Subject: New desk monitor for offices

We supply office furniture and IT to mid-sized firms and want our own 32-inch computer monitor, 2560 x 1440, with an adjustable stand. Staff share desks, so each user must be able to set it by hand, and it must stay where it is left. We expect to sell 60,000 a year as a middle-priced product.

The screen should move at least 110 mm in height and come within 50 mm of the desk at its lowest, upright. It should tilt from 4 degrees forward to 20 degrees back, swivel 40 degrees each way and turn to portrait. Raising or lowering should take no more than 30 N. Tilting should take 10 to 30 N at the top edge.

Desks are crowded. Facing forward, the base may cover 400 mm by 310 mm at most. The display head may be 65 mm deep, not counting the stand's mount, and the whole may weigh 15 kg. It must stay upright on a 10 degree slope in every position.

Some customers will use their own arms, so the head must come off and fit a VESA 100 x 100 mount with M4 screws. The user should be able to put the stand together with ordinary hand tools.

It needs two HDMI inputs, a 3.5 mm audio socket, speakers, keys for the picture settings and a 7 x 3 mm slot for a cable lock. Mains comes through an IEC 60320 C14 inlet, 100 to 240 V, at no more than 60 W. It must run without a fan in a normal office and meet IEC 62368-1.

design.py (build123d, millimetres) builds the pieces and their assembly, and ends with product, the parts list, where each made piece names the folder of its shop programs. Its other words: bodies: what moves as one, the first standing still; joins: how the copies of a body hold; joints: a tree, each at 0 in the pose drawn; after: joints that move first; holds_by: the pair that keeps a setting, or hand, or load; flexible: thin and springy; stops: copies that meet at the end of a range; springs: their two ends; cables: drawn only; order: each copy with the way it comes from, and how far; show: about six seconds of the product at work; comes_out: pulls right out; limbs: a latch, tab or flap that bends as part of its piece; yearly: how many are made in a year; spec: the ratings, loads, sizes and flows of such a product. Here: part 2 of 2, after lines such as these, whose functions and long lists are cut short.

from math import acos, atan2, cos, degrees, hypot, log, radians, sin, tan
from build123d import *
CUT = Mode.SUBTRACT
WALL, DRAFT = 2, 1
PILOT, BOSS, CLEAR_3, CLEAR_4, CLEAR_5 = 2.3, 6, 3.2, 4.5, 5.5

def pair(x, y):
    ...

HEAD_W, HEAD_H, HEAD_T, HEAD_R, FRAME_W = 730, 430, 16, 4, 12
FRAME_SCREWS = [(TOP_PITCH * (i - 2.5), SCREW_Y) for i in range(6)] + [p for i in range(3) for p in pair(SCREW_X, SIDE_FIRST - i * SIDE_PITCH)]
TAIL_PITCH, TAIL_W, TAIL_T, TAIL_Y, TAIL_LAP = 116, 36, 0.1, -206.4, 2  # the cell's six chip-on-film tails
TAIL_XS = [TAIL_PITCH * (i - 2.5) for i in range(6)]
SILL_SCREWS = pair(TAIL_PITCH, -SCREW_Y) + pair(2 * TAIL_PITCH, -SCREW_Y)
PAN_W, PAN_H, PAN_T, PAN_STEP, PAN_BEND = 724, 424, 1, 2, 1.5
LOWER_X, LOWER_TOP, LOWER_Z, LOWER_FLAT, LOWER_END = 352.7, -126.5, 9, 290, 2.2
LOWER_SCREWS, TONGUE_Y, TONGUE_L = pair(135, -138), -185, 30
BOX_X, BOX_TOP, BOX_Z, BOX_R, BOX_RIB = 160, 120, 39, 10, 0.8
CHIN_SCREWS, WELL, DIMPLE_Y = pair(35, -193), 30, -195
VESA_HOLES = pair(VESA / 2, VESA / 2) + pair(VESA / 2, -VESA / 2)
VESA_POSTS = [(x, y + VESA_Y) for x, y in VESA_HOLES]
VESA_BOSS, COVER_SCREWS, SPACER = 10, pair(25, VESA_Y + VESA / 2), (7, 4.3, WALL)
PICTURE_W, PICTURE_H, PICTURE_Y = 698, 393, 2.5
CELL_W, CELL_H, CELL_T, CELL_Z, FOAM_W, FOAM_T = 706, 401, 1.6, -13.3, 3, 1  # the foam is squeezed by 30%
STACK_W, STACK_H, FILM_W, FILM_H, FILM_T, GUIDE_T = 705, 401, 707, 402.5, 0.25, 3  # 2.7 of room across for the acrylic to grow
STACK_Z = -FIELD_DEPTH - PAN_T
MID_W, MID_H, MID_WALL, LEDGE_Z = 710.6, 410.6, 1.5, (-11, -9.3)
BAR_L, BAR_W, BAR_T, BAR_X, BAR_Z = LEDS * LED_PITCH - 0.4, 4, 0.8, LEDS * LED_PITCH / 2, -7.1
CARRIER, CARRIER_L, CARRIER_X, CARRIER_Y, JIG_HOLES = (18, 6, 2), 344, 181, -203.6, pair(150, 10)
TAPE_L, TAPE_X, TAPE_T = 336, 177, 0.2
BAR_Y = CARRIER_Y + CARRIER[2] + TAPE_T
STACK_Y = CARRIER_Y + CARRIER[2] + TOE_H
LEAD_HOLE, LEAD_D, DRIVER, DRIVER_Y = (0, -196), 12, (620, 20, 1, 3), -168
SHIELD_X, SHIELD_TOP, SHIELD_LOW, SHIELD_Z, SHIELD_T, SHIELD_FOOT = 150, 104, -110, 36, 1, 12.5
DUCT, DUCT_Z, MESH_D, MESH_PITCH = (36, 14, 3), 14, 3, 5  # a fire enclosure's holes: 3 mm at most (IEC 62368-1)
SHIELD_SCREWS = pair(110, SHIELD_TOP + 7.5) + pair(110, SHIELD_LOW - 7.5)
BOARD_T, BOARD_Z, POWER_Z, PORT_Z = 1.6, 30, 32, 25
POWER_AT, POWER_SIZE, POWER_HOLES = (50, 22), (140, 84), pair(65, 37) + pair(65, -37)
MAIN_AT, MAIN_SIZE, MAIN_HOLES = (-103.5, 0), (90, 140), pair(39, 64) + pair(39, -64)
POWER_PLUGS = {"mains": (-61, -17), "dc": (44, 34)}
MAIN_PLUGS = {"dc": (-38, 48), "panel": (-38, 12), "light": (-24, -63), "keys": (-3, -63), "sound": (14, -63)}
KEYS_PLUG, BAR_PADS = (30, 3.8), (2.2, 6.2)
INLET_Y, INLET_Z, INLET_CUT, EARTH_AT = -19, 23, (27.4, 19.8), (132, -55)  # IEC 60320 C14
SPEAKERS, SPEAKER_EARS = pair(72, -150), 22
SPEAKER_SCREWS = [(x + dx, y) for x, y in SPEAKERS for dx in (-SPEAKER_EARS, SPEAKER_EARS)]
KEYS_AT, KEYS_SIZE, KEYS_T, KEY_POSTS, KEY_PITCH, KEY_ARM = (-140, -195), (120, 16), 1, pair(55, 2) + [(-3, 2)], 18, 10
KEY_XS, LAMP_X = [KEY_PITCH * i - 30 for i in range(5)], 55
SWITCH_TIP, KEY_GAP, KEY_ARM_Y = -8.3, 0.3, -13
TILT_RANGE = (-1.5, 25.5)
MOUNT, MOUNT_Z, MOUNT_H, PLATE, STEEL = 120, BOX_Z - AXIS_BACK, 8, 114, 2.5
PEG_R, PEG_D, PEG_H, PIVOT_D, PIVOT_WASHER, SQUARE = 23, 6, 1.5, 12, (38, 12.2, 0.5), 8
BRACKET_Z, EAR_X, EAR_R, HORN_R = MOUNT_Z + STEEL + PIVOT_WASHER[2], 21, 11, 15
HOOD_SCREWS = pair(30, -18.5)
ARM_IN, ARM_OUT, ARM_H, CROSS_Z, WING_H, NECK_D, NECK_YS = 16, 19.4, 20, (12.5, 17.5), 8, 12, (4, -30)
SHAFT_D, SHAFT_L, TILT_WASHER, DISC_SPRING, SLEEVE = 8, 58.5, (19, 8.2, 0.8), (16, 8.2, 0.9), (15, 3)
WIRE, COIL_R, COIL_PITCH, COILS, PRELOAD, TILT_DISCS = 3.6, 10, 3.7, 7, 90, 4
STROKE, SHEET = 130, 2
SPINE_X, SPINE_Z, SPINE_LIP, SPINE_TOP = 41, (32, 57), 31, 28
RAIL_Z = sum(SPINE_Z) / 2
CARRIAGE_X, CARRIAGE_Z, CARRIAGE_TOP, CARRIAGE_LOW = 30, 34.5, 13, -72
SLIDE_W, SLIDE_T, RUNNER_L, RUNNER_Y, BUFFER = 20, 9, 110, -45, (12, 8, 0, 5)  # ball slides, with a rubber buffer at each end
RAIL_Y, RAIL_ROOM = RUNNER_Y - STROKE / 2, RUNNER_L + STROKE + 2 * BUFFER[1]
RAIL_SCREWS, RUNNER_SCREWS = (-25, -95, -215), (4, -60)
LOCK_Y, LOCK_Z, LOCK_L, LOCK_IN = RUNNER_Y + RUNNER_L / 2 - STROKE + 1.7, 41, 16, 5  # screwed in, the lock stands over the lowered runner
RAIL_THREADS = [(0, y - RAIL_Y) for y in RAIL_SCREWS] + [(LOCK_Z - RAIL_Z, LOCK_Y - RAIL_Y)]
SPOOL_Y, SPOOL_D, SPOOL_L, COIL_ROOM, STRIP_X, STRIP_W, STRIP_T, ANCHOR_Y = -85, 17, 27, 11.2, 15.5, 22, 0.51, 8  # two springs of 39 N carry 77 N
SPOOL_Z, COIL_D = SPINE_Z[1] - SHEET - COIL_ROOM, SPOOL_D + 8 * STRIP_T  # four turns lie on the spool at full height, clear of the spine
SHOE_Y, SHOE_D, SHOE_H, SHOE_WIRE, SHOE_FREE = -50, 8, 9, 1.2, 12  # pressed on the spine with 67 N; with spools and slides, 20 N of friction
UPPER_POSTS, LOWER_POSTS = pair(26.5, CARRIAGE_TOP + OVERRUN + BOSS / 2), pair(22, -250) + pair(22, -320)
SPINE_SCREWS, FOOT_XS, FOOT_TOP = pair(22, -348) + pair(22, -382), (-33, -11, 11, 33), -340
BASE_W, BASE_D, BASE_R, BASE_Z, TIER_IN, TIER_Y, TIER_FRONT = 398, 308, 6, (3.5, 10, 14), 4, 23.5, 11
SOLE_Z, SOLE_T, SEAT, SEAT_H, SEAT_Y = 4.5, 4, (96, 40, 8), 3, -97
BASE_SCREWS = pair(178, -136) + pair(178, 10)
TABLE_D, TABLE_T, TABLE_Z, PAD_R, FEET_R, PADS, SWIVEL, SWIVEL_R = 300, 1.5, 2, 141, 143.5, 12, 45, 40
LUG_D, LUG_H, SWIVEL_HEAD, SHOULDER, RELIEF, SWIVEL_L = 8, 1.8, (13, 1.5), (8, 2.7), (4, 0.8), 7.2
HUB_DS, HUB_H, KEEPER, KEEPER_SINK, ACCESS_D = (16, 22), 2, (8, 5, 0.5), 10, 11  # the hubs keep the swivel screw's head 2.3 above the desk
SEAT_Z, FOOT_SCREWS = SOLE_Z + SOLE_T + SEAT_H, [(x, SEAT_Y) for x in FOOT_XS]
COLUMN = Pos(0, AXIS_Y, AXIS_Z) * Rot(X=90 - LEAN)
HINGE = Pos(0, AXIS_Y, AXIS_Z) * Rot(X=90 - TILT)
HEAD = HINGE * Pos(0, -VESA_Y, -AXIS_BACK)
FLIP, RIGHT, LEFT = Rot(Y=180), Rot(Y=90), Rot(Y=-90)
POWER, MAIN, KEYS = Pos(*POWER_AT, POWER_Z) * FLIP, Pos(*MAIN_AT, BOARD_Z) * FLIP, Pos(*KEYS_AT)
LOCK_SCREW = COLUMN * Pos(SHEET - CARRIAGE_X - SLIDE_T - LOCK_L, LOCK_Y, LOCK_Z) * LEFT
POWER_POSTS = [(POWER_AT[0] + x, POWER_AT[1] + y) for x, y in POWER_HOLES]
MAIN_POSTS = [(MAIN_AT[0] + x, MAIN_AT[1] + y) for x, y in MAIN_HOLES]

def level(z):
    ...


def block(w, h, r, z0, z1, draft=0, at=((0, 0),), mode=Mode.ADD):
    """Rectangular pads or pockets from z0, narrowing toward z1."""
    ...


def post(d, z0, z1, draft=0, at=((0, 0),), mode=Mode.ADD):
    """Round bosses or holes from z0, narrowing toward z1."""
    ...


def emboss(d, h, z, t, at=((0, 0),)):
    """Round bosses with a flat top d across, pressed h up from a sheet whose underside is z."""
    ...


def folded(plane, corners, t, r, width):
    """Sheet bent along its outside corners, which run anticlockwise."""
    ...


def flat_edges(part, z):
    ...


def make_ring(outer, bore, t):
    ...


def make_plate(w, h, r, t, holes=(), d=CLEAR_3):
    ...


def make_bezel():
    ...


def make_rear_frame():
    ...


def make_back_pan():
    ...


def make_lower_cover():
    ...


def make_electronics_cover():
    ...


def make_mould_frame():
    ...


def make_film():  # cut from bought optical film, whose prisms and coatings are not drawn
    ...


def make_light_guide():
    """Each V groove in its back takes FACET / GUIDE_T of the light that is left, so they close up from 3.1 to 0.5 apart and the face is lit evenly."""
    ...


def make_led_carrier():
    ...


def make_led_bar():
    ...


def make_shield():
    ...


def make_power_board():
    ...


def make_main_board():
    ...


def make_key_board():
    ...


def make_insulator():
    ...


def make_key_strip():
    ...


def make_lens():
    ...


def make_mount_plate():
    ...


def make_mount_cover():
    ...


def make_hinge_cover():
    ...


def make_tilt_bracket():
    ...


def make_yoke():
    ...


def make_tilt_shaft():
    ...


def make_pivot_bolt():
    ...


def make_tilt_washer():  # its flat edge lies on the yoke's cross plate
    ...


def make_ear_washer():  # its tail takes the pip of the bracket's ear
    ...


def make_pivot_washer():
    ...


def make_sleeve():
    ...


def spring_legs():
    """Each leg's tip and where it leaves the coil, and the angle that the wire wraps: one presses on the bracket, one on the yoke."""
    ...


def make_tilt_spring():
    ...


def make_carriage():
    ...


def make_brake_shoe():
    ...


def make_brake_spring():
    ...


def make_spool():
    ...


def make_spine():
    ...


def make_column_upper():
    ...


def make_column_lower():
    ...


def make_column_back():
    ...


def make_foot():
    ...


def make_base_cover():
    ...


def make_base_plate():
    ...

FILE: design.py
def circle_of(r, start):
    return [(r * cos(radians(start + 360 / PADS * i)), r * sin(radians(start + 360 / PADS * i))) for i in range(PADS)]

def make_turntable():
    with BuildPart() as table:
        with BuildSketch():
            Circle(TABLE_D / 2)
            with BuildLine(mode=Mode.PRIVATE) as track:
                CenterArc((0, 0), SWIVEL_R, -SWIVEL + 0.4, 2 * SWIVEL - 0.8)
            SlotArc(track.wire(), LUG_D + 0.6, mode=CUT)
        extrude(amount=TABLE_T)
        emboss(HUB_DS[0], HUB_H, 0, TABLE_T)
        post(SHOULDER[0] + 0.2, 0, TABLE_T + HUB_H, mode=CUT)
        post(5, 0, TABLE_T, at=circle_of(PAD_R, 180 / PADS), mode=CUT)
        post(ACCESS_D, 0, TABLE_T, at=FOOT_SCREWS, mode=CUT)  # the buyer joins base and column through these
    return table.part


def make_glide_pad():
    with BuildPart() as pad:
        post(16, 0, SOLE_Z - TABLE_Z - TABLE_T, 10)
        post(4.9, 0, -TABLE_T + 0.2, 2)
    return pad.part


def make_swivel_screw():
    with BuildPart() as screw:
        post(SWIVEL_HEAD[0], -SWIVEL_HEAD[1], 0)
        fillet(flat_edges(screw, -SWIVEL_HEAD[1]), 0.5)
        post(SHOULDER[0], 0, SHOULDER[1])
        post(RELIEF[0], 0, SWIVEL_L)
        post(5, SHOULDER[1] + RELIEF[1], SWIVEL_L)
        chamfer(flat_edges(screw, SWIVEL_L), 0.4)
        with BuildSketch(level(-SWIVEL_HEAD[1])):
            RegularPolygon(1.5, 6, major_radius=False)
        extrude(amount=2.5, mode=CUT)
    return screw.part


# ---- Bought parts ----
def make_screw(d, length, head, height):
    with BuildPart() as screw:
        post(head, 0, height)
        fillet(flat_edges(screw, height), height * 0.6)
        post(d, 0, -length)
    return screw.part


def make_frame_screw():  # ISO 7050 ST2.9 x 9.5
    with BuildPart() as screw:
        post(5.5, 0, -1.3, 45)
        post(2.9, 0, -9.5)
        for size in ((3, 0.7), (0.7, 3)):
            block(*size, 0, 0, -1.2, 10, mode=CUT)
    return screw.part


def make_nut(d, flats, height):
    with BuildPart() as nut:
        with BuildSketch():
            RegularPolygon(flats / 2, 6, major_radius=False)
            Circle(d / 2, mode=CUT)
        extrude(amount=height)
    return nut.part


def make_clinch_nut():
    with BuildPart() as nut:
        post(7.9, 0, 2)
        post(5.4, 0, -0.9)
        post(4, -0.9, 2, mode=CUT)
    return nut.part


def make_rod(d, length):
    with BuildPart() as rod:
        post(d, 0, length)
    return rod.part


def make_rubber_foot():
    with BuildPart() as foot:
        post(12, 0, -TABLE_Z)
        fillet(flat_edges(foot, -TABLE_Z), 1.3)
    return foot.part


def make_lift_spring():
    strip = [(ANCHOR_Y + 7 - SPOOL_Y, COIL_ROOM), (COIL_D, COIL_ROOM), (0, COIL_D / 2)]  # it bows out from the coil and lies on the spine
    with BuildPart() as spring:
        add(RIGHT * Pos(Z=-STRIP_W / 2) * make_ring(COIL_D - 0.04, SPOOL_D + 0.05, STRIP_W))
        with BuildSketch(Plane.YZ):
            Polygon(*strip, *[(y, z - STRIP_T) for y, z in strip[::-1]], align=None)
        extrude(amount=STRIP_W / 2, both=True)
        post(CLEAR_4, 0, COIL_ROOM, at=[(0, ANCHOR_Y - SPOOL_Y)], mode=CUT)
    return spring.part


def slide_section(play):
    """The runner with its two rows of balls, which are not drawn singly."""
    with BuildSketch(Plane.XZ) as section:
        Rectangle(13 + 2 * play, 6.5 + 10 * play, align=(Align.CENTER, Align.MIN))
        with Locations(*pair(7, 3.7)):
            Circle(1.5 + play)
    return section.sketch


def make_slide_rail():
    with BuildPart() as rail:
        block(SLIDE_W, RAIL_ROOM + 3, 0, 1, SLIDE_T)
        fillet(flat_edges(rail, SLIDE_T).filter_by(Axis.Y), SHEET)
        extrude(slide_section(0.05), RAIL_ROOM / 2, both=True, mode=CUT)
        post(3, 5, SLIDE_T, at=RAIL_THREADS, mode=CUT)
        post(6.5, 5, SLIDE_T, at=[(0, y - RAIL_Y) for y in RUNNER_SCREWS], mode=CUT)
    return rail.part


def make_slide_runner():
    with BuildPart() as runner:
        extrude(slide_section(0), RUNNER_L / 2, both=True)
        for d, z in ((CLEAR_3, 0), (6.5, 3)):
            post(d, z, SLIDE_T, at=[(0, y - RUNNER_Y) for y in RUNNER_SCREWS], mode=CUT)
    return runner.part


def make_lock_screw():  # its knurl is not drawn
    with BuildPart() as screw:
        post(12, 0, 2.5)
        chamfer(screw.edges().filter_by(GeomType.CIRCLE), 0.3)
        post(3, 0, -LOCK_L)
    return screw.part


def make_cell():
    with BuildPart() as cell:
        block(CELL_W, CELL_H, 0, 0, CELL_T)
        block(TAIL_W + 2, 2 * TAIL_LAP, 0, CELL_T / 2, CELL_T, at=[(x, -CELL_H / 2) for x in TAIL_XS], mode=CUT)  # the bonding ledge
    return cell.part


def make_tail():
    corners = [(PICTURE_Y - CELL_H / 2 + TAIL_LAP, CELL_Z + CELL_T / 2), (TAIL_Y, CELL_Z + CELL_T / 2), (TAIL_Y, TAIL_T - PAN_STEP), (DRIVER_Y - DRIVER[1] / 2, TAIL_T - PAN_STEP)]
    with BuildPart() as tail:
        folded(Plane.YZ, corners[::-1], TAIL_T, 0.5, TAIL_W)
    return tail.part


def make_foam_tape():
    with BuildPart() as tape:
        block(CELL_W, CELL_H, 0, 0, FOAM_T)
        block(CELL_W - 2 * FOAM_W, CELL_H - 2 * FOAM_W, 0, 0, FOAM_T, mode=CUT)
    return tape.part


def make_grommet(hole):
    """Rubber round the edge of a hole in 1 mm sheet."""
    rim, bore = offset(hole, 1.5), offset(hole, -1)
    with BuildPart() as grommet:
        extrude(rim - bore, 1.5, both=True)
        extrude(rim - hole, 0.5, both=True, mode=CUT)
    return grommet.part


def make_inlet():  # its two latches are not drawn
    with BuildPart() as inlet:
        block(30.5, 22.5, 3, 0, 2.5)
        block(*INLET_CUT, 1, 0, -16)
        with BuildSketch(level(2.5)) as mouth:
            Rectangle(24.4, 16.4)
            chamfer(mouth.vertices().group_by(Axis.Y)[-1], 4.5)
        extrude(amount=-16.5, mode=CUT)
        block(2, 4, 0, -1, -22, at=[(-7, -2), (7, -2), (0, 2)])
    return inlet.part


def make_speaker():
    with BuildPart() as speaker:
        add(make_plate(2 * SPEAKER_EARS + 8, 8, 3, 2, pair(SPEAKER_EARS, 0)))
        block(36, 18, 3, 0, 10)
        block(30, 13, 6, 10, 8.5, 45, mode=CUT)
    return speaker.part


def spots(frame, points, z, turn=Rot()):
    return [frame * Pos(x, y, z) * turn for x, y in points]


def sideways(side, x, y):
    """On the slides' line, with z pointing out of the column's side."""
    return COLUMN * Pos(side * x, y, RAIL_Z) * Rot(Y=90 * side)


if __name__ == "__main__":
    film, disc_spring, tapping = make_film(), make_ring(*DISC_SPRING), make_screw(2.9, 8, 5.5, 2.4)
    m4x5, m4x10, m5x12, frame_screw = make_screw(4, 5, 8, 3.1), make_screw(4, 10, 8, 3.1), make_screw(5, 12, 9.5, 2.75), make_frame_screw()
    m4x8, m3x4, m3x6, tail = make_screw(4, 8, 7.6, 2.2), make_screw(3, 4, 5.6, 2.4), make_screw(3, 6, 5.7, 1.65), make_tail()
    guide_z, web, outer = STACK_Z - FILM_T - GUIDE_T, SPINE_Z[1], EAR_X + STEEL
    assembly = Compound(children=[
        Pos(Z=TABLE_Z) * make_turntable(),  # Turntable-1
        *[p * make_rubber_foot() for p in spots(Pos(), circle_of(FEET_R, 0), TABLE_Z)],  # Rubber foot
        *[p * make_glide_pad() for p in spots(Pos(), circle_of(PAD_R, 180 / PADS), TABLE_Z + TABLE_T)],  # Glide pad
        Pos(Z=SOLE_Z) * make_base_plate(),  # Base plate-1
        Pos(Z=SOLE_Z + HUB_H - SHOULDER[1]) * make_swivel_screw(),  # Swivel screw-1
        make_base_cover(),  # Base cover-1
        *[p * make_screw(2.9, 7.5, 9, 2.2) for p in spots(Pos(), BASE_SCREWS, SOLE_Z, FLIP)],  # Base screw
        COLUMN * make_foot(),  # Foot-1
        *[p * m5x12 for p in spots(Pos(), FOOT_SCREWS, SEAT_Z - SOLE_T, FLIP)],  # Foot screw
        *[p * make_ring(*KEEPER) for p in spots(Pos(), FOOT_SCREWS, SEAT_Z - (KEEPER_SINK - KEEPER[0]) / 2)],  # Screw keeper
        COLUMN * make_spine(),  # Spine-1
        *[p * m4x8 for p in spots(COLUMN, SPINE_SCREWS, web)],  # Spine screw
        *[sideways(s, CARRIAGE_X, RAIL_Y) * make_slide_rail() for s in (-1, 1)],  # Slide rail
        *[sideways(s, SPINE_X, y) * m3x4 for s in (-1, 1) for y in RAIL_SCREWS],  # Rail screw
        *[sideways(s, CARRIAGE_X + 2, RAIL_Y + end * (RAIL_ROOM - BUFFER[1]) / 2) * make_plate(*BUFFER) for s in (-1, 1) for end in (1, -1)],  # Buffer
        LOCK_SCREW * make_lock_screw(),  # Lock screw-1
        *[p * make_screw(4, 6, 7.6, 2.2) for p in spots(COLUMN, pair(STRIP_X, ANCHOR_Y), web)],  # Button screw
        *[p * make_nut(4, 7, 3.2) for p in spots(COLUMN, pair(STRIP_X, ANCHOR_Y), web - SHEET - STRIP_T, FLIP)],  # Nut
        COLUMN * make_column_upper(),  # Column upper-1
        COLUMN * make_column_lower(),  # Column lower-1
        *[p * tapping for p in spots(COLUMN, UPPER_POSTS + LOWER_POSTS, web)],  # Column screw
        COLUMN * make_column_back(),  # Column back-1
        COLUMN * make_carriage(),  # Carriage-1
        *[sideways(s, CARRIAGE_X, RUNNER_Y) * make_slide_runner() for s in (-1, 1)],  # Slide runner
        *[sideways(s, CARRIAGE_X + 3, y) * m3x6 for s in (-1, 1) for y in RUNNER_SCREWS],  # Runner screw

        COLUMN * Pos(0, SHOE_Y, CARRIAGE_Z) * make_rod(4, 16),  # Brake stud-1
        COLUMN * Pos(0, SHOE_Y, CARRIAGE_Z + STEEL) * make_brake_spring(),  # Brake spring-1
        COLUMN * Pos(0, SHOE_Y, web - SHEET - SHOE_H) * make_brake_shoe(),  # Brake shoe-1
        COLUMN * Pos(-CARRIAGE_X, SPOOL_Y, SPOOL_Z) * RIGHT * make_rod(6, 2 * CARRIAGE_X),  # Spool pin-1
        *[p * make_spool() for p in spots(COLUMN, pair(SPOOL_L / 2 + 0.1, SPOOL_Y), SPOOL_Z, RIGHT)],  # Spool
        *[p * make_lift_spring() for p in spots(COLUMN, pair(STRIP_X, SPOOL_Y), SPOOL_Z)],  # Lift spring
        COLUMN * make_yoke(),  # Yoke-1
        *[p * m5x12 for p in spots(COLUMN, [(0, y) for y in NECK_YS], CARRIAGE_Z + STEEL)],  # Yoke screw
        COLUMN * Pos(X=-ARM_IN) * RIGHT * make_sleeve(),  # Sleeve-1
        COLUMN * make_tilt_spring(),  # Tilt spring-1
        HINGE * make_tilt_bracket(),  # Tilt bracket-1
        *[COLUMN * Pos(X=x) * RIGHT * make_tilt_washer() for x in (-ARM_OUT - TILT_WASHER[2], ARM_OUT)],  # Tilt washer
        *[HINGE * Pos(X=x) * RIGHT * make_ear_washer() for x in (-EAR_X, EAR_X - TILT_WASHER[2])],  # Ear washer
        HINGE * Pos(X=-outer) * RIGHT * make_tilt_shaft(),  # Tilt shaft-1
        *[HINGE * Pos(X=outer + i * DISC_SPRING[2]) * RIGHT * disc_spring for i in range(TILT_DISCS)],  # Disc spring
        HINGE * Pos(X=outer + TILT_DISCS * DISC_SPRING[2]) * RIGHT * make_nut(8, 13, 6.8),  # Tilt nut-1
        HINGE * Pos(Z=MOUNT_Z - PIVOT_WASHER[2]) * make_pivot_bolt(),  # Pivot bolt-1
        *[HINGE * Pos(Z=MOUNT_Z + z) * make_pivot_washer() for z in (STEEL, -PIVOT_WASHER[2])],  # Pivot washer
        *[HINGE * Pos(Z=BRACKET_Z + STEEL + i * DISC_SPRING[2]) * disc_spring for i in range(2)],  # Disc spring
        HINGE * Pos(Z=BRACKET_Z + STEEL + 2 * DISC_SPRING[2]) * make_nut(8, 13, 4),  # Pivot nut-1
        HINGE * make_hinge_cover(),  # Hinge cover-1
        *[p * frame_screw for p in spots(HINGE, HOOD_SCREWS, BRACKET_Z + 0.25, FLIP)],  # Hood screw
        HINGE * Pos(Z=MOUNT_Z) * make_mount_plate(),  # Mount plate-1
        HINGE * Pos(Z=MOUNT_Z) * make_mount_cover(),  # Mount cover-1
        *[p * make_ring(*SPACER) for p in spots(HINGE, VESA_HOLES, MOUNT_Z + STEEL)],  # Mount spacer
        *[p * m4x10 for p in spots(HINGE, VESA_HOLES, MOUNT_Z + STEEL + WALL)],  # Mount screw
        HEAD * make_bezel(),  # Bezel-1
        *[HEAD * Pos(0, PICTURE_Y, z) * make_foam_tape() for z in (WALL - HEAD_T, LEDGE_Z[0] - FOAM_T)],  # Foam tape
        HEAD * Pos(0, PICTURE_Y, CELL_Z) * make_cell(),  # LCD cell-1
        HEAD * make_mould_frame(),  # Mould frame-1
        *[HEAD * Pos(0, STACK_Y, guide_z - i * FILM_T) * film for i in (1, 3)],  # Diffuser film
        HEAD * Pos(0, STACK_Y, guide_z - 2 * FILM_T) * film,  # Prism film-1
        HEAD * Pos(0, STACK_Y, guide_z) * make_light_guide(),  # Light guide-1
        HEAD * Pos(0, STACK_Y, STACK_Z - FILM_T) * film,  # Reflector-1
        *[p * make_led_carrier() for p in spots(HEAD, pair(CARRIER_X, CARRIER_Y), -PAN_STEP - PAN_T, FLIP)],  # LED carrier
        *[p * make_plate(TAPE_L, BAR_W, 0, TAPE_T) for p in spots(HEAD, pair(TAPE_X, BAR_Y), BAR_Z, Rot(X=90))],  # Thermal tape
        *[HEAD * Pos(s * BAR_X, BAR_Y, BAR_Z) * Rot(X=-90) * Rot(Z=90 - 90 * s) * make_led_bar() for s in (-1, 1)],  # LED bar
        HEAD * make_back_pan(),  # Back pan-1
        *[p * make_clinch_nut() for p in spots(HEAD, SHIELD_SCREWS + LOWER_SCREWS, -PAN_T, FLIP)],  # Clinch nut
        *[p * tapping for p in spots(HEAD, SILL_SCREWS, -PAN_STEP)],  # Sill screw
        HEAD * Pos(0, DRIVER_Y, -PAN_STEP) * make_plate(*DRIVER),  # Panel driver-1
        *[HEAD * Pos(X=x) * tail for x in TAIL_XS],  # Driver tail
        HEAD * Pos(*LEAD_HOLE, -PAN_STEP - PAN_T / 2) * make_grommet(Circle(LEAD_D / 2)),  # Lead grommet-1
        HEAD * make_shield(),  # Shield-1
        HEAD * Pos(0, SHIELD_LOW + SHIELD_T / 2, DUCT_Z) * Rot(X=90) * make_grommet(RectangleRounded(*DUCT)),  # Duct grommet-1
        *[p * make_clinch_nut() for p in spots(HEAD, VESA_POSTS, BOX_Z - SHIELD_T, FLIP)],  # Mount nut
        *[p * make_ring(4.2, 3, SHIELD_Z - POWER_Z) for p in spots(HEAD, POWER_POSTS, SHIELD_Z, FLIP)],  # Power post
        *[p * make_ring(4.2, 3, SHIELD_Z - BOARD_Z) for p in spots(HEAD, MAIN_POSTS, SHIELD_Z, FLIP)],  # Main post
        HEAD * Pos(*EARTH_AT, SHIELD_Z) * FLIP * make_rod(4, 10),  # Earth stud-1
        HEAD * Pos(*EARTH_AT, SHIELD_Z - SHIELD_T) * FLIP * make_ring(8, 4.3, 1),  # Earth lug-1
        HEAD * Pos(*EARTH_AT, SHIELD_Z - SHIELD_T - 1) * FLIP * make_nut(4, 7, 3.2),  # Nut-3
        HEAD * Pos(SHIELD_X, INLET_Y, INLET_Z) * RIGHT * Rot(Z=90) * make_inlet(),  # Mains inlet-1
        HEAD * Pos(*POWER_AT, SHIELD_Z - SHIELD_T) * FLIP * make_insulator(),  # Insulator-1
        HEAD * POWER * make_power_board(),  # Power board-1
        HEAD * MAIN * make_main_board(),  # Main board-1
        *[p * make_screw(3, 5, 5.6, 2.4) for p in spots(HEAD * POWER, POWER_HOLES, BOARD_T) + spots(HEAD * MAIN, MAIN_HOLES, BOARD_T)],  # Board screw
        *[p * m4x5 for p in spots(HEAD, SHIELD_SCREWS, SHIELD_T) + spots(HEAD, LOWER_SCREWS, WALL)],  # Chassis screw
        HEAD * make_lower_cover(),  # Lower cover-1
        HEAD * KEYS * make_key_strip(),  # Key strip-1
        HEAD * KEYS * make_key_board(),  # Key board-1
        *[p * make_screw(2.2, 6.5, 4.2, 1.8) for p in spots(HEAD * KEYS, KEY_POSTS, 0, FLIP)],  # Key screw
        HEAD * Pos(KEYS_AT[0] + LAMP_X, -HEAD_H / 2, -WALL) * make_lens(),  # Lens-1
        *[p * make_speaker() for p in spots(HEAD, SPEAKERS, LOWER_Z)],  # Speaker
        *[p * tapping for p in spots(HEAD, SPEAKER_SCREWS, LOWER_Z + WALL)],  # Speaker screw
        HEAD * make_rear_frame(),  # Rear frame-1
        *[p * frame_screw for p in spots(HEAD, FRAME_SCREWS, -0.25)],  # Frame screw
        HEAD * make_electronics_cover(),  # Electronics cover-1
        *[p * tapping for p in spots(HEAD, CHIN_SCREWS, LOWER_Z + WALL)],  # Chin screw
        *[p * frame_screw for p in spots(HEAD, COVER_SCREWS, BOX_Z - 0.25)],  # Cover screw
    ])


def at(frame, x=0, y=0, z=0):
    return [round(v, 3) for v in (frame * Pos(x, y, z)).position]


def way(frame, x, y, z):
    return [round(v, 5) for v in (frame * Pos(x, y, z)).position - frame.position]


def copies(name, count):
    return [f"{name}-{i + 1}" for i in range(count)]


def made(folder, material, finish):
    return {"folder": folder, "material": material, "finish": finish}


def put(names, frame, direction, travel):
    return {"put": names.split(", ") if isinstance(names, str) else names, "from": way(frame, *direction), "travel": travel}


def cable(d, finish, *points):
    """A lead inside the head, through points in the head's coordinates."""
    ends = [(points[max(i - 1, 0)], points[min(i + 1, len(points) - 1)]) for i in range(len(points))]
    return {"d": d, "finish": finish, "through": [["head", at(HEAD, *p), way(HEAD, *(Vector(b) - Vector(a)).normalized())] for p, (a, b) in zip(points, ends)]}


def plug(board, spot, dx=0, dy=0):
    """Out of a board's connector."""
    return [tuple((board * Pos(spot[0] + dx, spot[1] + dy, BOARD_T + up)).position) for up in (2, 14)]


def duct(x):
    """Through the shield's window and under the lower cover."""
    return [(x, SHIELD_LOW + 12, 13), (x, SHIELD_LOW, 12), (x, LOWER_TOP, 3.5), (x, DRIVER_Y + 18, 3.5)]


FLOOR, BACK, FRONT, UP, DOWN, EAST, WEST = Pos(), (0, 0, 1), (0, 0, -1), (0, 1, 0), (0, -1, 0), (1, 0, 0), (-1, 0, 0)
BLACK, ZINC, HOUSING = "#16191f plastic", "zinc steel", "PC-ABS V0"
TAPPING = {"bought": "TAPPING 2.9x8"}
COUNTERSUNK = {"bought": "countersunk tapping screw ISO 7050 ST2.9 x 9.5", "material": "steel", "finish": "blackened steel",
               "threads": [{"male": True, "d": 2.9, "pitch": -1.1, "from": [0, 0, -1.5], "to": [0, 0, -9.5]}]}
SLIDE = {"bought": "ball slide 20 x 9, 130 travel, tapped M3", "material": "steel", "finish": ZINC}
INLET_PIN_X, FLEX_X = SHIELD_X - 22, 12
spring_tips = [tip for tip, _ in spring_legs()[0]]

product = {
    "name": "32-inch LCD monitor with height-adjustable stand",
    "yearly": 60000,
    "pieces": {
        "Bezel": made("bezel", HOUSING, "#8d8f92 plastic"),
        "Rear frame": made("rear_frame", HOUSING, "#2b3038 plastic"),
        "Back pan": made("back_pan", "steel DC01", "#141b26 paint"),
        "Lower cover": made("lower_cover", HOUSING, "#1f252d plastic"),
        "Electronics cover": made("electronics_cover", HOUSING, "#1f252d plastic"),
        "Mould frame": made("mould_frame", "PC", "white plastic"),
        "Reflector": made("film", "PET", "white plastic"),
        "Diffuser film": made("film", "PET", "clear"),
        "Prism film": made("film", "PET", "clear"),
        "Light guide": made("light_guide", "acrylic", "clear"),
        "LED carrier": made("led_carrier", "aluminium 6063-T6", "aluminium"),
        "LED bar": made("led_bar", "aluminium 5052", "white"),  # a metal-core circuit board, whose copper and insulation are not drawn
        "Shield": made("shield", "galvanised steel DX51D", ZINC),
        "Power board": made("power_board", "FR4", "green"),
        "Main board": made("main_board", "FR4", "green"),
        "Key board": made("key_board", "FR4", "green"),
        "Insulator": made("insulator", "PET", "black plastic"),
        "Key strip": made("key_strip", "ABS", BLACK),
        "Lens": made("lens", "PC", "clear"),
        "Mount plate": made("mount_plate", "steel DC01", ZINC),
        "Mount cover": made("mount_cover", "ABS", BLACK),
        "Hinge cover": made("hinge_cover", "ABS", BLACK),
        "Tilt bracket": made("tilt_bracket", "steel DC01", ZINC),
        "Yoke": {**made("yoke", "aluminium A380", "black paint"),
                 "threads": [{"male": False, "d": 5, "pitch": 0.8, "from": [0, y, CARRIAGE_Z], "to": [0, y, CARRIAGE_Z - 12]} for y in NECK_YS]},
        "Tilt shaft": made("tilt_shaft", "bolt steel 23MnB4", ZINC),
        "Pivot bolt": made("pivot_bolt", "bolt steel 23MnB4", ZINC),
        "Tilt washer": made("tilt_washer", "steel C45", "blackened steel"),
        "Ear washer": made("ear_washer", "steel C45", "blackened steel"),
        "Pivot washer": made("pivot_washer", "spring steel", "blackened steel"),
        "Sleeve": made("sleeve", "mild steel S235", ZINC),
        "Tilt spring": made("tilt_spring", "spring steel", "blackened steel"),
        "Carriage": made("carriage", "mild steel S235", ZINC),
        "Brake shoe": made("brake_shoe", "acetal (POM)", "white plastic"),
        "Brake spring": made("brake_spring", "spring steel", "steel"),
        "Spool": made("spool", "acetal (POM)", "white plastic"),
        "Spine": made("spine", "galvanised steel DX51D", ZINC),
        "Column upper": made("column_upper", "ABS", BLACK),
        "Column lower": made("column_lower", "ABS", BLACK),
        "Column back": made("column_back", "ABS", "#a3a4a3 paint"),
        "Foot": made("foot", "aluminium A380", "black paint"),
        "Base cover": made("base_cover", "ABS", "#7b7b76 paint"),
        "Base plate": made("base_plate", "galvanised steel DX51D", ZINC),
        "Turntable": made("turntable", "galvanised steel DX51D", ZINC),
        "Swivel screw": {**made("swivel_screw", "bolt steel 23MnB4", ZINC),
                         "threads": [{"male": True, "d": 5, "pitch": 0.8, "from": [0, 0, SHOULDER[1] + RELIEF[1]], "to": [0, 0, SWIVEL_L]}]},
        "Glide pad": made("glide_pad", "acetal (POM)", "white plastic"),
        "LCD cell": {"bought": "LCD open cell 31.5 in, 2560 x 1440", "material": "glass", "finish": "#0b0d12 plastic", "grams": 1050},
        "Panel driver": {"bought": "timing and source driver board of the LCD cell, 12 V 5 W", "material": "FR4", "finish": "green", "grams": 60},
        "Driver tail": {"bought": "chip-on-film tail, supplied bonded to the glass and its board", "material": "PET", "finish": "orange plastic", "flexible": True},
        "Slide rail": {**SLIDE, "grams": 100, "threads": [{"male": False, "d": 3, "pitch": 0.5, "from": [x, y, SLIDE_T], "to": [x, y, SLIDE_T - 2]} for x, y in RAIL_THREADS]},
        "Slide runner": {**SLIDE, "grams": 40},
        "Buffer": {"bought": "self-adhesive rubber buffer 12 x 5 x 8, 70 Shore A", "material": "rubber", "finish": "black rubber"},
        "Lock screw": {"bought": "knurled thumb screw DIN 653 M3 x 16, with a locking patch", "material": "steel", "finish": "blackened steel",
                       "threads": [{"male": True, "d": 3, "pitch": 0.5, "from": [0, 0, -1], "to": [0, 0, -LOCK_L]}]},
        "Screw keeper": {"bought": "nylon retaining washer 8 x 0.5 that grips an M5 thread and keeps the screw captive", "material": "PA6", "finish": "white plastic"},
        "Mount spacer": {"bought": "steel spacer 7 x 4.3 x 2", "material": "steel", "finish": "blackened steel"},
        "Thermal tape": {"bought": "double-sided thermal pad tape 4 x 0.2, 1.2 W/mK", "material": "silicone", "finish": "white rubber"},
        "Foam tape": {"bought": "single-sided foam tape 3 x 1", "material": "foam", "finish": "black rubber", "grams": 2},
        "Mains inlet": {"bought": "snap-in appliance inlet IEC 60320 C14, 250 V 10 A", "material": "PA6", "finish": "black plastic", "grams": 9},
        "Earth lug": {"bought": "toothed ring terminal M4", "material": "brass", "finish": "tin"},  # its crimp barrel is not drawn
        "Speaker": {"bought": "box speaker 8 ohm 2 W", "material": "ABS", "finish": "black plastic", "grams": 14},
        "Lift spring": {"bought": "constant-force spring, three leaves 0.17 x 22, 15.5 inside, 39 N", "material": "stainless spring steel 301", "finish": "stainless steel"},
        "Disc spring": {"bought": "disc spring washer DIN 2093 A16, 1000 N", "material": "spring steel", "finish": "blackened steel"},  # drawn flat
        "Duct grommet": {"bought": "grommet strip for 1 mm sheet, cut to length", "material": "rubber", "finish": "black rubber"},
        "Lead grommet": {"bought": "open grommet for a 12 mm hole in 1 mm sheet", "material": "rubber", "finish": "black rubber"},
        "Frame screw": COUNTERSUNK, "Hood screw": COUNTERSUNK, "Cover screw": COUNTERSUNK,
        "Column screw": TAPPING, "Sill screw": TAPPING, "Speaker screw": TAPPING,
        "Base screw": {"bought": "washer-head screw for plastics 2.9 x 7.5", "material": "steel", "finish": ZINC,
                       "threads": [{"male": True, "d": 2.9, "pitch": -1.1, "from": [0, 0, 0], "to": [0, 0, -7.5]}]},
        "Chin screw": {**TAPPING, "finish": "blackened steel"},
        "Mount screw": {"bought": "ISO7045 M4x10", "finish": "blackened steel"},
        **{name: {"bought": size} for name, size in {
            "Key screw": "TAPPING 2.2x6.5", "Board screw": "ISO7045 M3x5", "Chassis screw": "ISO7045 M4x5", "Rail screw": "ISO7045 M3x4", "Runner screw": "ISO7380 M3x6",
            "Button screw": "ISO7380 M4x6", "Spine screw": "ISO7380 M4x8", "Foot screw": "ISO7380 M5x12", "Yoke screw": "ISO7380 M5x12",
            "Nut": "ISO4032 M4", "Tilt nut": "ISO4032 M8", "Pivot nut": "ISO4035 M8", "Clinch nut": "CLINCH M4", "Mount nut": "CLINCH M4",
            "Power post": "STANDOFF M3x4", "Main post": "STANDOFF M3x6", "Earth stud": "STUD M4x10", "Brake stud": "STUD M4x16", "Spool pin": "ISO2338 6x60", "Rubber foot": "FOOT 12x2"}.items()},
    },
    "bodies": {
        "turntable": ["Turntable-1", *copies("Rubber foot", PADS), *copies("Glide pad", PADS)],
        "stand": ["Base plate-1", "Swivel screw-1", "Base cover-1", "Foot-1", "Spine-1", "Column upper-1", "Column lower-1", "Column back-1", *copies("Button screw", 2),
                  *copies("Base screw", 4), *copies("Foot screw", 4), *copies("Screw keeper", 4), *copies("Spine screw", 4), *copies("Nut", 2), *copies("Column screw", 6),
                  *copies("Slide rail", 2), *copies("Rail screw", 6), *copies("Buffer", 4)],
        "lock": ["Lock screw-1"],
        # The lift springs' coils ride with the carriage and their ends stay bolted to the spine; each is listed with its coil
        "carriage": ["Carriage-1", "Spool pin-1", "Yoke-1", "Sleeve-1", "Tilt spring-1", "Brake stud-1", "Brake spring-1", "Brake shoe-1", *copies("Slide runner", 2),
                     *copies("Runner screw", 4), *copies("Spool", 2), *copies("Lift spring", 2), *copies("Yoke screw", 2), *copies("Tilt washer", 2)],
        "bracket": ["Tilt bracket-1", "Tilt shaft-1", "Tilt nut-1", "Pivot bolt-1", "Pivot nut-1", "Hinge cover-1",
                    *copies("Ear washer", 2), *copies("Pivot washer", 2), *copies("Disc spring", TILT_DISCS + 2), *copies("Hood screw", 2)],
        "head": [*(f"{name}-1" for name in ("Mount plate", "Mount cover", "Bezel", "LCD cell", "Mould frame", "Prism film", "Light guide", "Reflector", "Back pan", "Panel driver",
                                            "Shield", "Earth stud", "Earth lug", "Mains inlet", "Insulator", "Power board", "Main board", "Lower cover", "Key strip", "Key board",
                                            "Lens", "Rear frame", "Electronics cover", "Lead grommet", "Duct grommet")), "Nut-3",
                 *(copy for name, n in {"Mount screw": 4, "Foam tape": 2, "Diffuser film": 2, "LED carrier": 2, "Thermal tape": 2, "LED bar": 2, "Clinch nut": 6, "Sill screw": 4, "Mount nut": 4,
                                        "Power post": 4, "Main post": 4, "Board screw": 8, "Chassis screw": 6, "Key screw": 3, "Speaker": 2, "Speaker screw": 4, "Frame screw": 12,
                                        "Chin screw": 2, "Cover screw": 2, "Mount spacer": 4, "Driver tail": 6}.items() for copy in copies(name, n))],
    },

    "joins": [  # "press" is clinching, by knurls and flush heads that are not drawn; "glue" is adhesive tape, heat-conducting under the LED carriers
        *[[c, "Turntable-1", "glue"] for c in copies("Rubber foot", PADS)],
        ["Brake stud-1", "Carriage-1", "press"], *[[f"Buffer-{i + 1}", f"Slide rail-{i // 2 + 1}", "glue"] for i in range(4)],
        *[[c, "Back pan-1", "press"] for c in copies("Clinch nut", 6)],
        *[[c, "Shield-1", "press"] for c in [*copies("Mount nut", 4), *copies("Power post", 4), *copies("Main post", 4), "Earth stud-1"]],
        *[[c, "Back pan-1", "glue"] for c in copies("LED carrier", 2)],
        *[[f"Thermal tape-{i}", f"{name}-{i}", "glue"] for i in (1, 2) for name in ("LED carrier", "LED bar")],
        ["Foam tape-1", "Bezel-1", "glue"], ["Foam tape-2", "Mould frame-1", "glue"],
        *[[c, other, "glue"] for c in copies("Driver tail", 6) for other in ("LCD cell-1", "Panel driver-1")],  # bonded by the cell's maker
        ["Pivot nut-1", "Pivot bolt-1", "glue"], ["Tilt nut-1", "Tilt shaft-1", "glue"], ["Swivel screw-1", "Base plate-1", "glue"],  # thread-locking adhesive
        ["Panel driver-1", "Back pan-1", "glue"], ["Insulator-1", "Shield-1", "glue"],
        ["Mains inlet-1", "Shield-1", "snap"], ["Column back-1", "Spine-1", "snap"],
    ],
    "joints": [
        {"name": "swivel", "type": "hinge", "on": "turntable", "moves": "stand", "at": [0, 0, SOLE_Z], "axis": [0, 0, 1], "range": [-SWIVEL, SWIVEL]},
        {"name": "lift", "type": "slide", "on": "stand", "moves": "carriage", "at": at(COLUMN, 0, RUNNER_Y, RAIL_Z), "axis": way(COLUMN, *UP), "range": [-STROKE, 0],
         "holds_by": ["Brake shoe-1", "Spine-1"]},
        {"name": "lock", "type": "screw", "on": "stand", "moves": "lock", "at": at(LOCK_SCREW), "axis": [1, 0, 0], "pitch": 0.5, "range": [mm / 0.5 * 360 for mm in (-2.5, LOCK_IN)],
         "after": {"lift": -STROKE}, "comes_out": True},  # holds the carriage down for packing, or while the head is off
        {"name": "tilt", "type": "hinge", "on": "carriage", "moves": "bracket", "at": at(HINGE), "axis": [1, 0, 0], "range": list(TILT_RANGE), "holds_by": ["Ear washer-2", "Tilt washer-2"]},
        {"name": "pivot", "type": "hinge", "on": "bracket", "moves": "head", "at": at(HINGE, z=BRACKET_Z), "axis": way(HINGE, *BACK), "range": [0, 90],
         "after": {"tilt": TILT_RANGE[1]}, "holds_by": ["Pivot washer-1", "Mount plate-1"]},  # at full height and tilted back, the corner clears the base
    ],
    "stops": [
        *[{"joint": "swivel", "at": end, "between": ["Base plate-1", "Turntable-1"]} for end in (-SWIVEL, SWIVEL)],
        {"joint": "lift", "at": 0, "between": ["Slide runner-1", "Buffer-1"]}, {"joint": "lift", "at": -STROKE, "between": ["Slide runner-1", "Buffer-2"]},
        *[{"joint": "tilt", "at": end, "between": ["Tilt bracket-1", "Yoke-1"]} for end in TILT_RANGE],
        *[{"joint": "pivot", "at": end, "between": ["Mount plate-1", "Tilt bracket-1"]} for end in (0, 90)],
    ],
    "springs": [  # they counterbalance the head and return nothing; friction keeps each setting
        {"copy": "Tilt spring-1", "from": ["bracket", at(COLUMN, *spring_tips[0])], "to": ["carriage", at(COLUMN, *spring_tips[1])]},
        *[{"copy": f"Lift spring-{i}", "from": ["stand", at(COLUMN, x, ANCHOR_Y, SPINE_Z[1] - SHEET)], "to": ["carriage", at(COLUMN, x, SPOOL_Y, SPINE_Z[1] - SHEET)]}
          for i, x in ((1, -STRIP_X), (2, STRIP_X))],
    ],
    "limbs": [{"name": f"key {i}", "of": "Key strip-1", "box": [[x - KEY_ARM + 0.1, -23, -2], [x + 5.5, SWITCH_TIP + 0.1, 6]],
               "at": at(HEAD * KEYS, x - KEY_ARM, KEY_ARM_Y, 3.75), "axis": way(HEAD, *BACK), "range": [0, 2.9]} for i, x in enumerate(KEY_XS, 1)],  # 0.3 of gap, 0.2 of switch travel
    "cables": [
        *[cable(2.2, colour, (INLET_PIN_X, INLET_Y - 7 * s, INLET_Z - 2), *[(INLET_PIN_X - 9, INLET_Y + dy, 14 - 3 * s) for dy in (4 - 7 * s, 18 + 4 * s)],
                *plug(POWER, POWER_PLUGS["mains"], dy=4 * s)[::-1])
          for s, colour in ((1, "brown plastic"), (-1, "blue plastic"))],  # IEC 60320: looking into the inlet with the earth pin up, live is on the left
        cable(2.2, "green plastic", (INLET_PIN_X, INLET_Y, INLET_Z + 2), (INLET_PIN_X - 4, INLET_Y - 8, 26), (EARTH_AT[0], EARTH_AT[1] + 4, SHIELD_Z - 2)),
        *[cable(1.6, colour, *plug(POWER, POWER_PLUGS["dc"], dx=-3.75 * s), *plug(MAIN, MAIN_PLUGS["dc"], dy=3.75 * s)[::-1]) for s, colour in ((1, "red plastic"), (-1, BLACK))],
        cable(2.5, "white plastic", *plug(MAIN, MAIN_PLUGS["panel"]), *duct(FLEX_X), (FLEX_X, DRIVER_Y + 6, 1)),
        *[cable(1, colour, *plug(MAIN, MAIN_PLUGS["light"], dx=2 * s + dx), *duct(2 * s + dx), (2 * s + dx, LEAD_HOLE[1] + 4, 2), (1.2 * s + 0.6 * dx, LEAD_HOLE[1], -2.5),
                (s * pad, BAR_Y - 1, -4.6), (s * pad, BAR_Y - 0.5, BAR_Z))
          for s in (-1, 1) for dx, pad, colour in ((1, BAR_PADS[0], "red plastic"), (-1, BAR_PADS[1], BLACK))],
        cable(2, "grey plastic", *plug(MAIN, MAIN_PLUGS["keys"]), *duct(-8), (-24, KEYS_AT[1] + 14, 3.5), (KEYS_AT[0] + KEYS_PLUG[0] + 6, KEYS_AT[1] + 14, 3.5),
              (KEYS_AT[0] + KEYS_PLUG[0], KEYS_AT[1] + KEYS_PLUG[1] + 2, 2.5)),
        *[cable(1, colour, *plug(MAIN, MAIN_PLUGS["sound"], dx=s * (2 + dx)), *duct(x / 5 + dx)[:2], (x / 3, y + 24 + dx, 14), (x + 3 * dx, y + 16, 14), (x + 3 * dx, y + 9, 14))
          for s, (x, y) in zip((-1, 1), SPEAKERS) for dx, colour in ((1, "red plastic"), (-1, BLACK))],
    ],
    "order": [
        {"put": ["Base plate-1"]},
        {"group": "turntable", "steps": [{"put": ["Turntable-1"]}, put(copies("Glide pad", PADS), FLOOR, BACK, 10), put(copies("Rubber foot", PADS), FLOOR, FRONT, 10)]},
        put("@turntable", FLOOR, FRONT, 20), put("Swivel screw-1", FLOOR, FRONT, 15),
        put("Base cover-1", FLOOR, BACK, 20), put(copies("Base screw", 4), FLOOR, FRONT, 15),
        {"group": "column", "steps": [
            {"put": ["Spine-1"]},
            {"group": "lift", "steps": [
                {"put": ["Mount plate-1"]},
                put("Pivot washer-2", HINGE, FRONT, 10), put("Pivot bolt-1", HINGE, FRONT, 20), put("Pivot washer-1", HINGE, BACK, 20), put("Tilt bracket-1", HINGE, BACK, 20),
                *[put(name, HINGE, BACK, 40) for name in ("Disc spring-5", "Disc spring-6", "Pivot nut-1")],
                *[{"put": [f"Ear washer-{i}"], "path": [[x, 0, 0], way(HINGE, x, 30, 0)]} for i, x in ((1, 3), (2, -3))],
                {"group": "yoke", "steps": [{"put": ["Yoke-1"]},  # a dummy pin holds this stack in line while a fixture winds the spring; the shaft pushes it out
                                            {"group": "spring", "steps": [{"put": ["Sleeve-1"]}, put("Tilt spring-1", COLUMN, EAST, 35)]},
                                            put("@spring", COLUMN, FRONT, 30), put(copies("Tilt washer", 2), COLUMN, FRONT, 30)]},
                put("@yoke", COLUMN, BACK, 45), put("Tilt shaft-1", HINGE, WEST, 100),
                *[put(name, HINGE, EAST, 45) for name in (*copies("Disc spring", TILT_DISCS), "Tilt nut-1")],
                put("Mount cover-1", HINGE, BACK, 70), put("Hinge cover-1", HINGE, BACK, 65), put(copies("Hood screw", 2), HINGE, FRONT, 20),
                {"group": "carriage", "steps": [{"put": ["Carriage-1"]}, put("Brake stud-1", COLUMN, FRONT, 20)]},
                put("@carriage", COLUMN, BACK, 10), put(copies("Yoke screw", 2), COLUMN, BACK, 35),
                *[step for i, side in ((1, WEST), (2, EAST)) for step in (
                    {"group": f"spool {i}", "steps": [{"put": [f"Spool-{i}"]}, put(f"Lift spring-{i}", COLUMN, side, 30)]}, put(f"@spool {i}", COLUMN, BACK, 25))],
                put("Spool pin-1", COLUMN, EAST, 100),
                *[step for i, out, inward in ((1, WEST, EAST), (2, EAST, WEST)) for step in (
                    {"group": f"slide {i}", "steps": [{"put": [f"Slide rail-{i}", f"Slide runner-{i}"]}, put(f"Buffer-{2 * i - 1}, Buffer-{2 * i}", COLUMN, inward, 10)]},
                    put(f"@slide {i}", COLUMN, out, 20), put(f"Runner screw-{2 * i - 1}, Runner screw-{2 * i}", COLUMN, out, 15))],
                put("Brake spring-1", COLUMN, BACK, 20), put("Brake shoe-1", COLUMN, BACK, 20)]},
            put("@lift", COLUMN, UP, 280), put(copies("Rail screw", 3), COLUMN, WEST, 15), put(copies("Rail screw", 6)[3:], COLUMN, EAST, 15),
            put(copies("Nut", 2), COLUMN, UP, 50), put(copies("Button screw", 2), COLUMN, BACK, 15),  # the lift springs are only drawn out now
            put("Foot-1", COLUMN, DOWN, 70), put(copies("Spine screw", 4), COLUMN, BACK, 15),
            put("Column upper-1", COLUMN, UP, 260), put("Column lower-1", COLUMN, FRONT, 35),
            put(copies("Column screw", 6), COLUMN, BACK, 15), put("Column back-1", COLUMN, BACK, 30), put("Lock screw-1", COLUMN, WEST, 20)]},
        put(copies("Screw keeper", 4), FLOOR, BACK, 10), put("@column", COLUMN, UP, 30), put(copies("Foot screw", 4), FLOOR, FRONT, 25),
        {"group": "head", "steps": [
            {"put": ["Back pan-1"]}, put(copies("Clinch nut", 6), HEAD, FRONT, 10), put("Lead grommet-1", HEAD, BACK, 10),
            *[put(copies(name, 2), HEAD, FRONT, 10) for name in ("LED carrier", "Thermal tape", "LED bar")],
            *[put(name, HEAD, FRONT, 20) for name in ("Reflector-1", "Light guide-1", "Diffuser film-1", "Prism film-1", "Diffuser film-2", "Mould frame-1", "Foam tape-2", "LCD cell-1")],
            put(copies("Driver tail", 6), HEAD, DOWN, 40), put("Panel driver-1", HEAD, BACK, 10),  # they come on the cell, and are folded round the pan's edge
            {"group": "bezel", "steps": [{"put": ["Bezel-1"]}, put("Foam tape-1", HEAD, BACK, 20)]},
            put("@bezel", HEAD, FRONT, 20), put(copies("Sill screw", 4), HEAD, BACK, 15),
            {"group": "lower cover", "steps": [
                {"put": ["Lower cover-1"]},
                *[put(names, HEAD, FRONT, 15) for names in ("Key strip-1", "Lens-1", "Key board-1", copies("Key screw", 3))],
                put(copies("Speaker", 2), HEAD, BACK, 10), put(copies("Speaker screw", 4), HEAD, BACK, 20)]},
            put("@lower cover", HEAD, BACK, 20),
            {"group": "shield", "steps": [
                {"put": ["Shield-1"]}, put("Duct grommet-1", HEAD, UP, 10),
                put(copies("Mount nut", 4), HEAD, FRONT, 45), put([*copies("Power post", 4), *copies("Main post", 4), "Earth stud-1"], HEAD, BACK, 15), put("Mains inlet-1", HEAD, EAST, 30),
                *[put(names, HEAD, FRONT, 45) for names in ("Earth lug-1", "Nut-3", "Insulator-1", "Power board-1, Main board-1", copies("Board screw", 8))]]},
            put("@shield", HEAD, BACK, 30),  # all looms are led through its duct and plugged in before it is turned over
            *[put(names, HEAD, BACK, 50) for names in (copies("Chassis screw", 6), "Rear frame-1", copies("Frame screw", 12), "Electronics cover-1",
                                                       copies("Chin screw", 2) + copies("Cover screw", 2))]]},
        put("@head", HEAD, FRONT, 100),
        put(copies("Mount spacer", 4), HEAD, BACK, 20), put(copies("Mount screw", 4), HEAD, BACK, 20),
    ],
    "show": [
        {"light": True, "seconds": 0.5},
        {"move": {"lift": -STROKE}, "seconds": 1},
        {"move": {"lift": 0, "swivel": 35}, "seconds": 1},
        {"move": {"tilt": TILT_RANGE[1], "swivel": -20}, "seconds": 1},
        {"move": {"pivot": 90}, "seconds": 1.2},
        {"move": {"pivot": 0}, "seconds": 0.8},
        {"move": {"tilt": 0, "swivel": 0}, "seconds": 0.7},
    ],
    "spec": {"volts": 230, "watts": 50, "size": [HEAD_W, BASE_D, None], "mates": [["Mount plate-1", "VESA 100"]]},
}
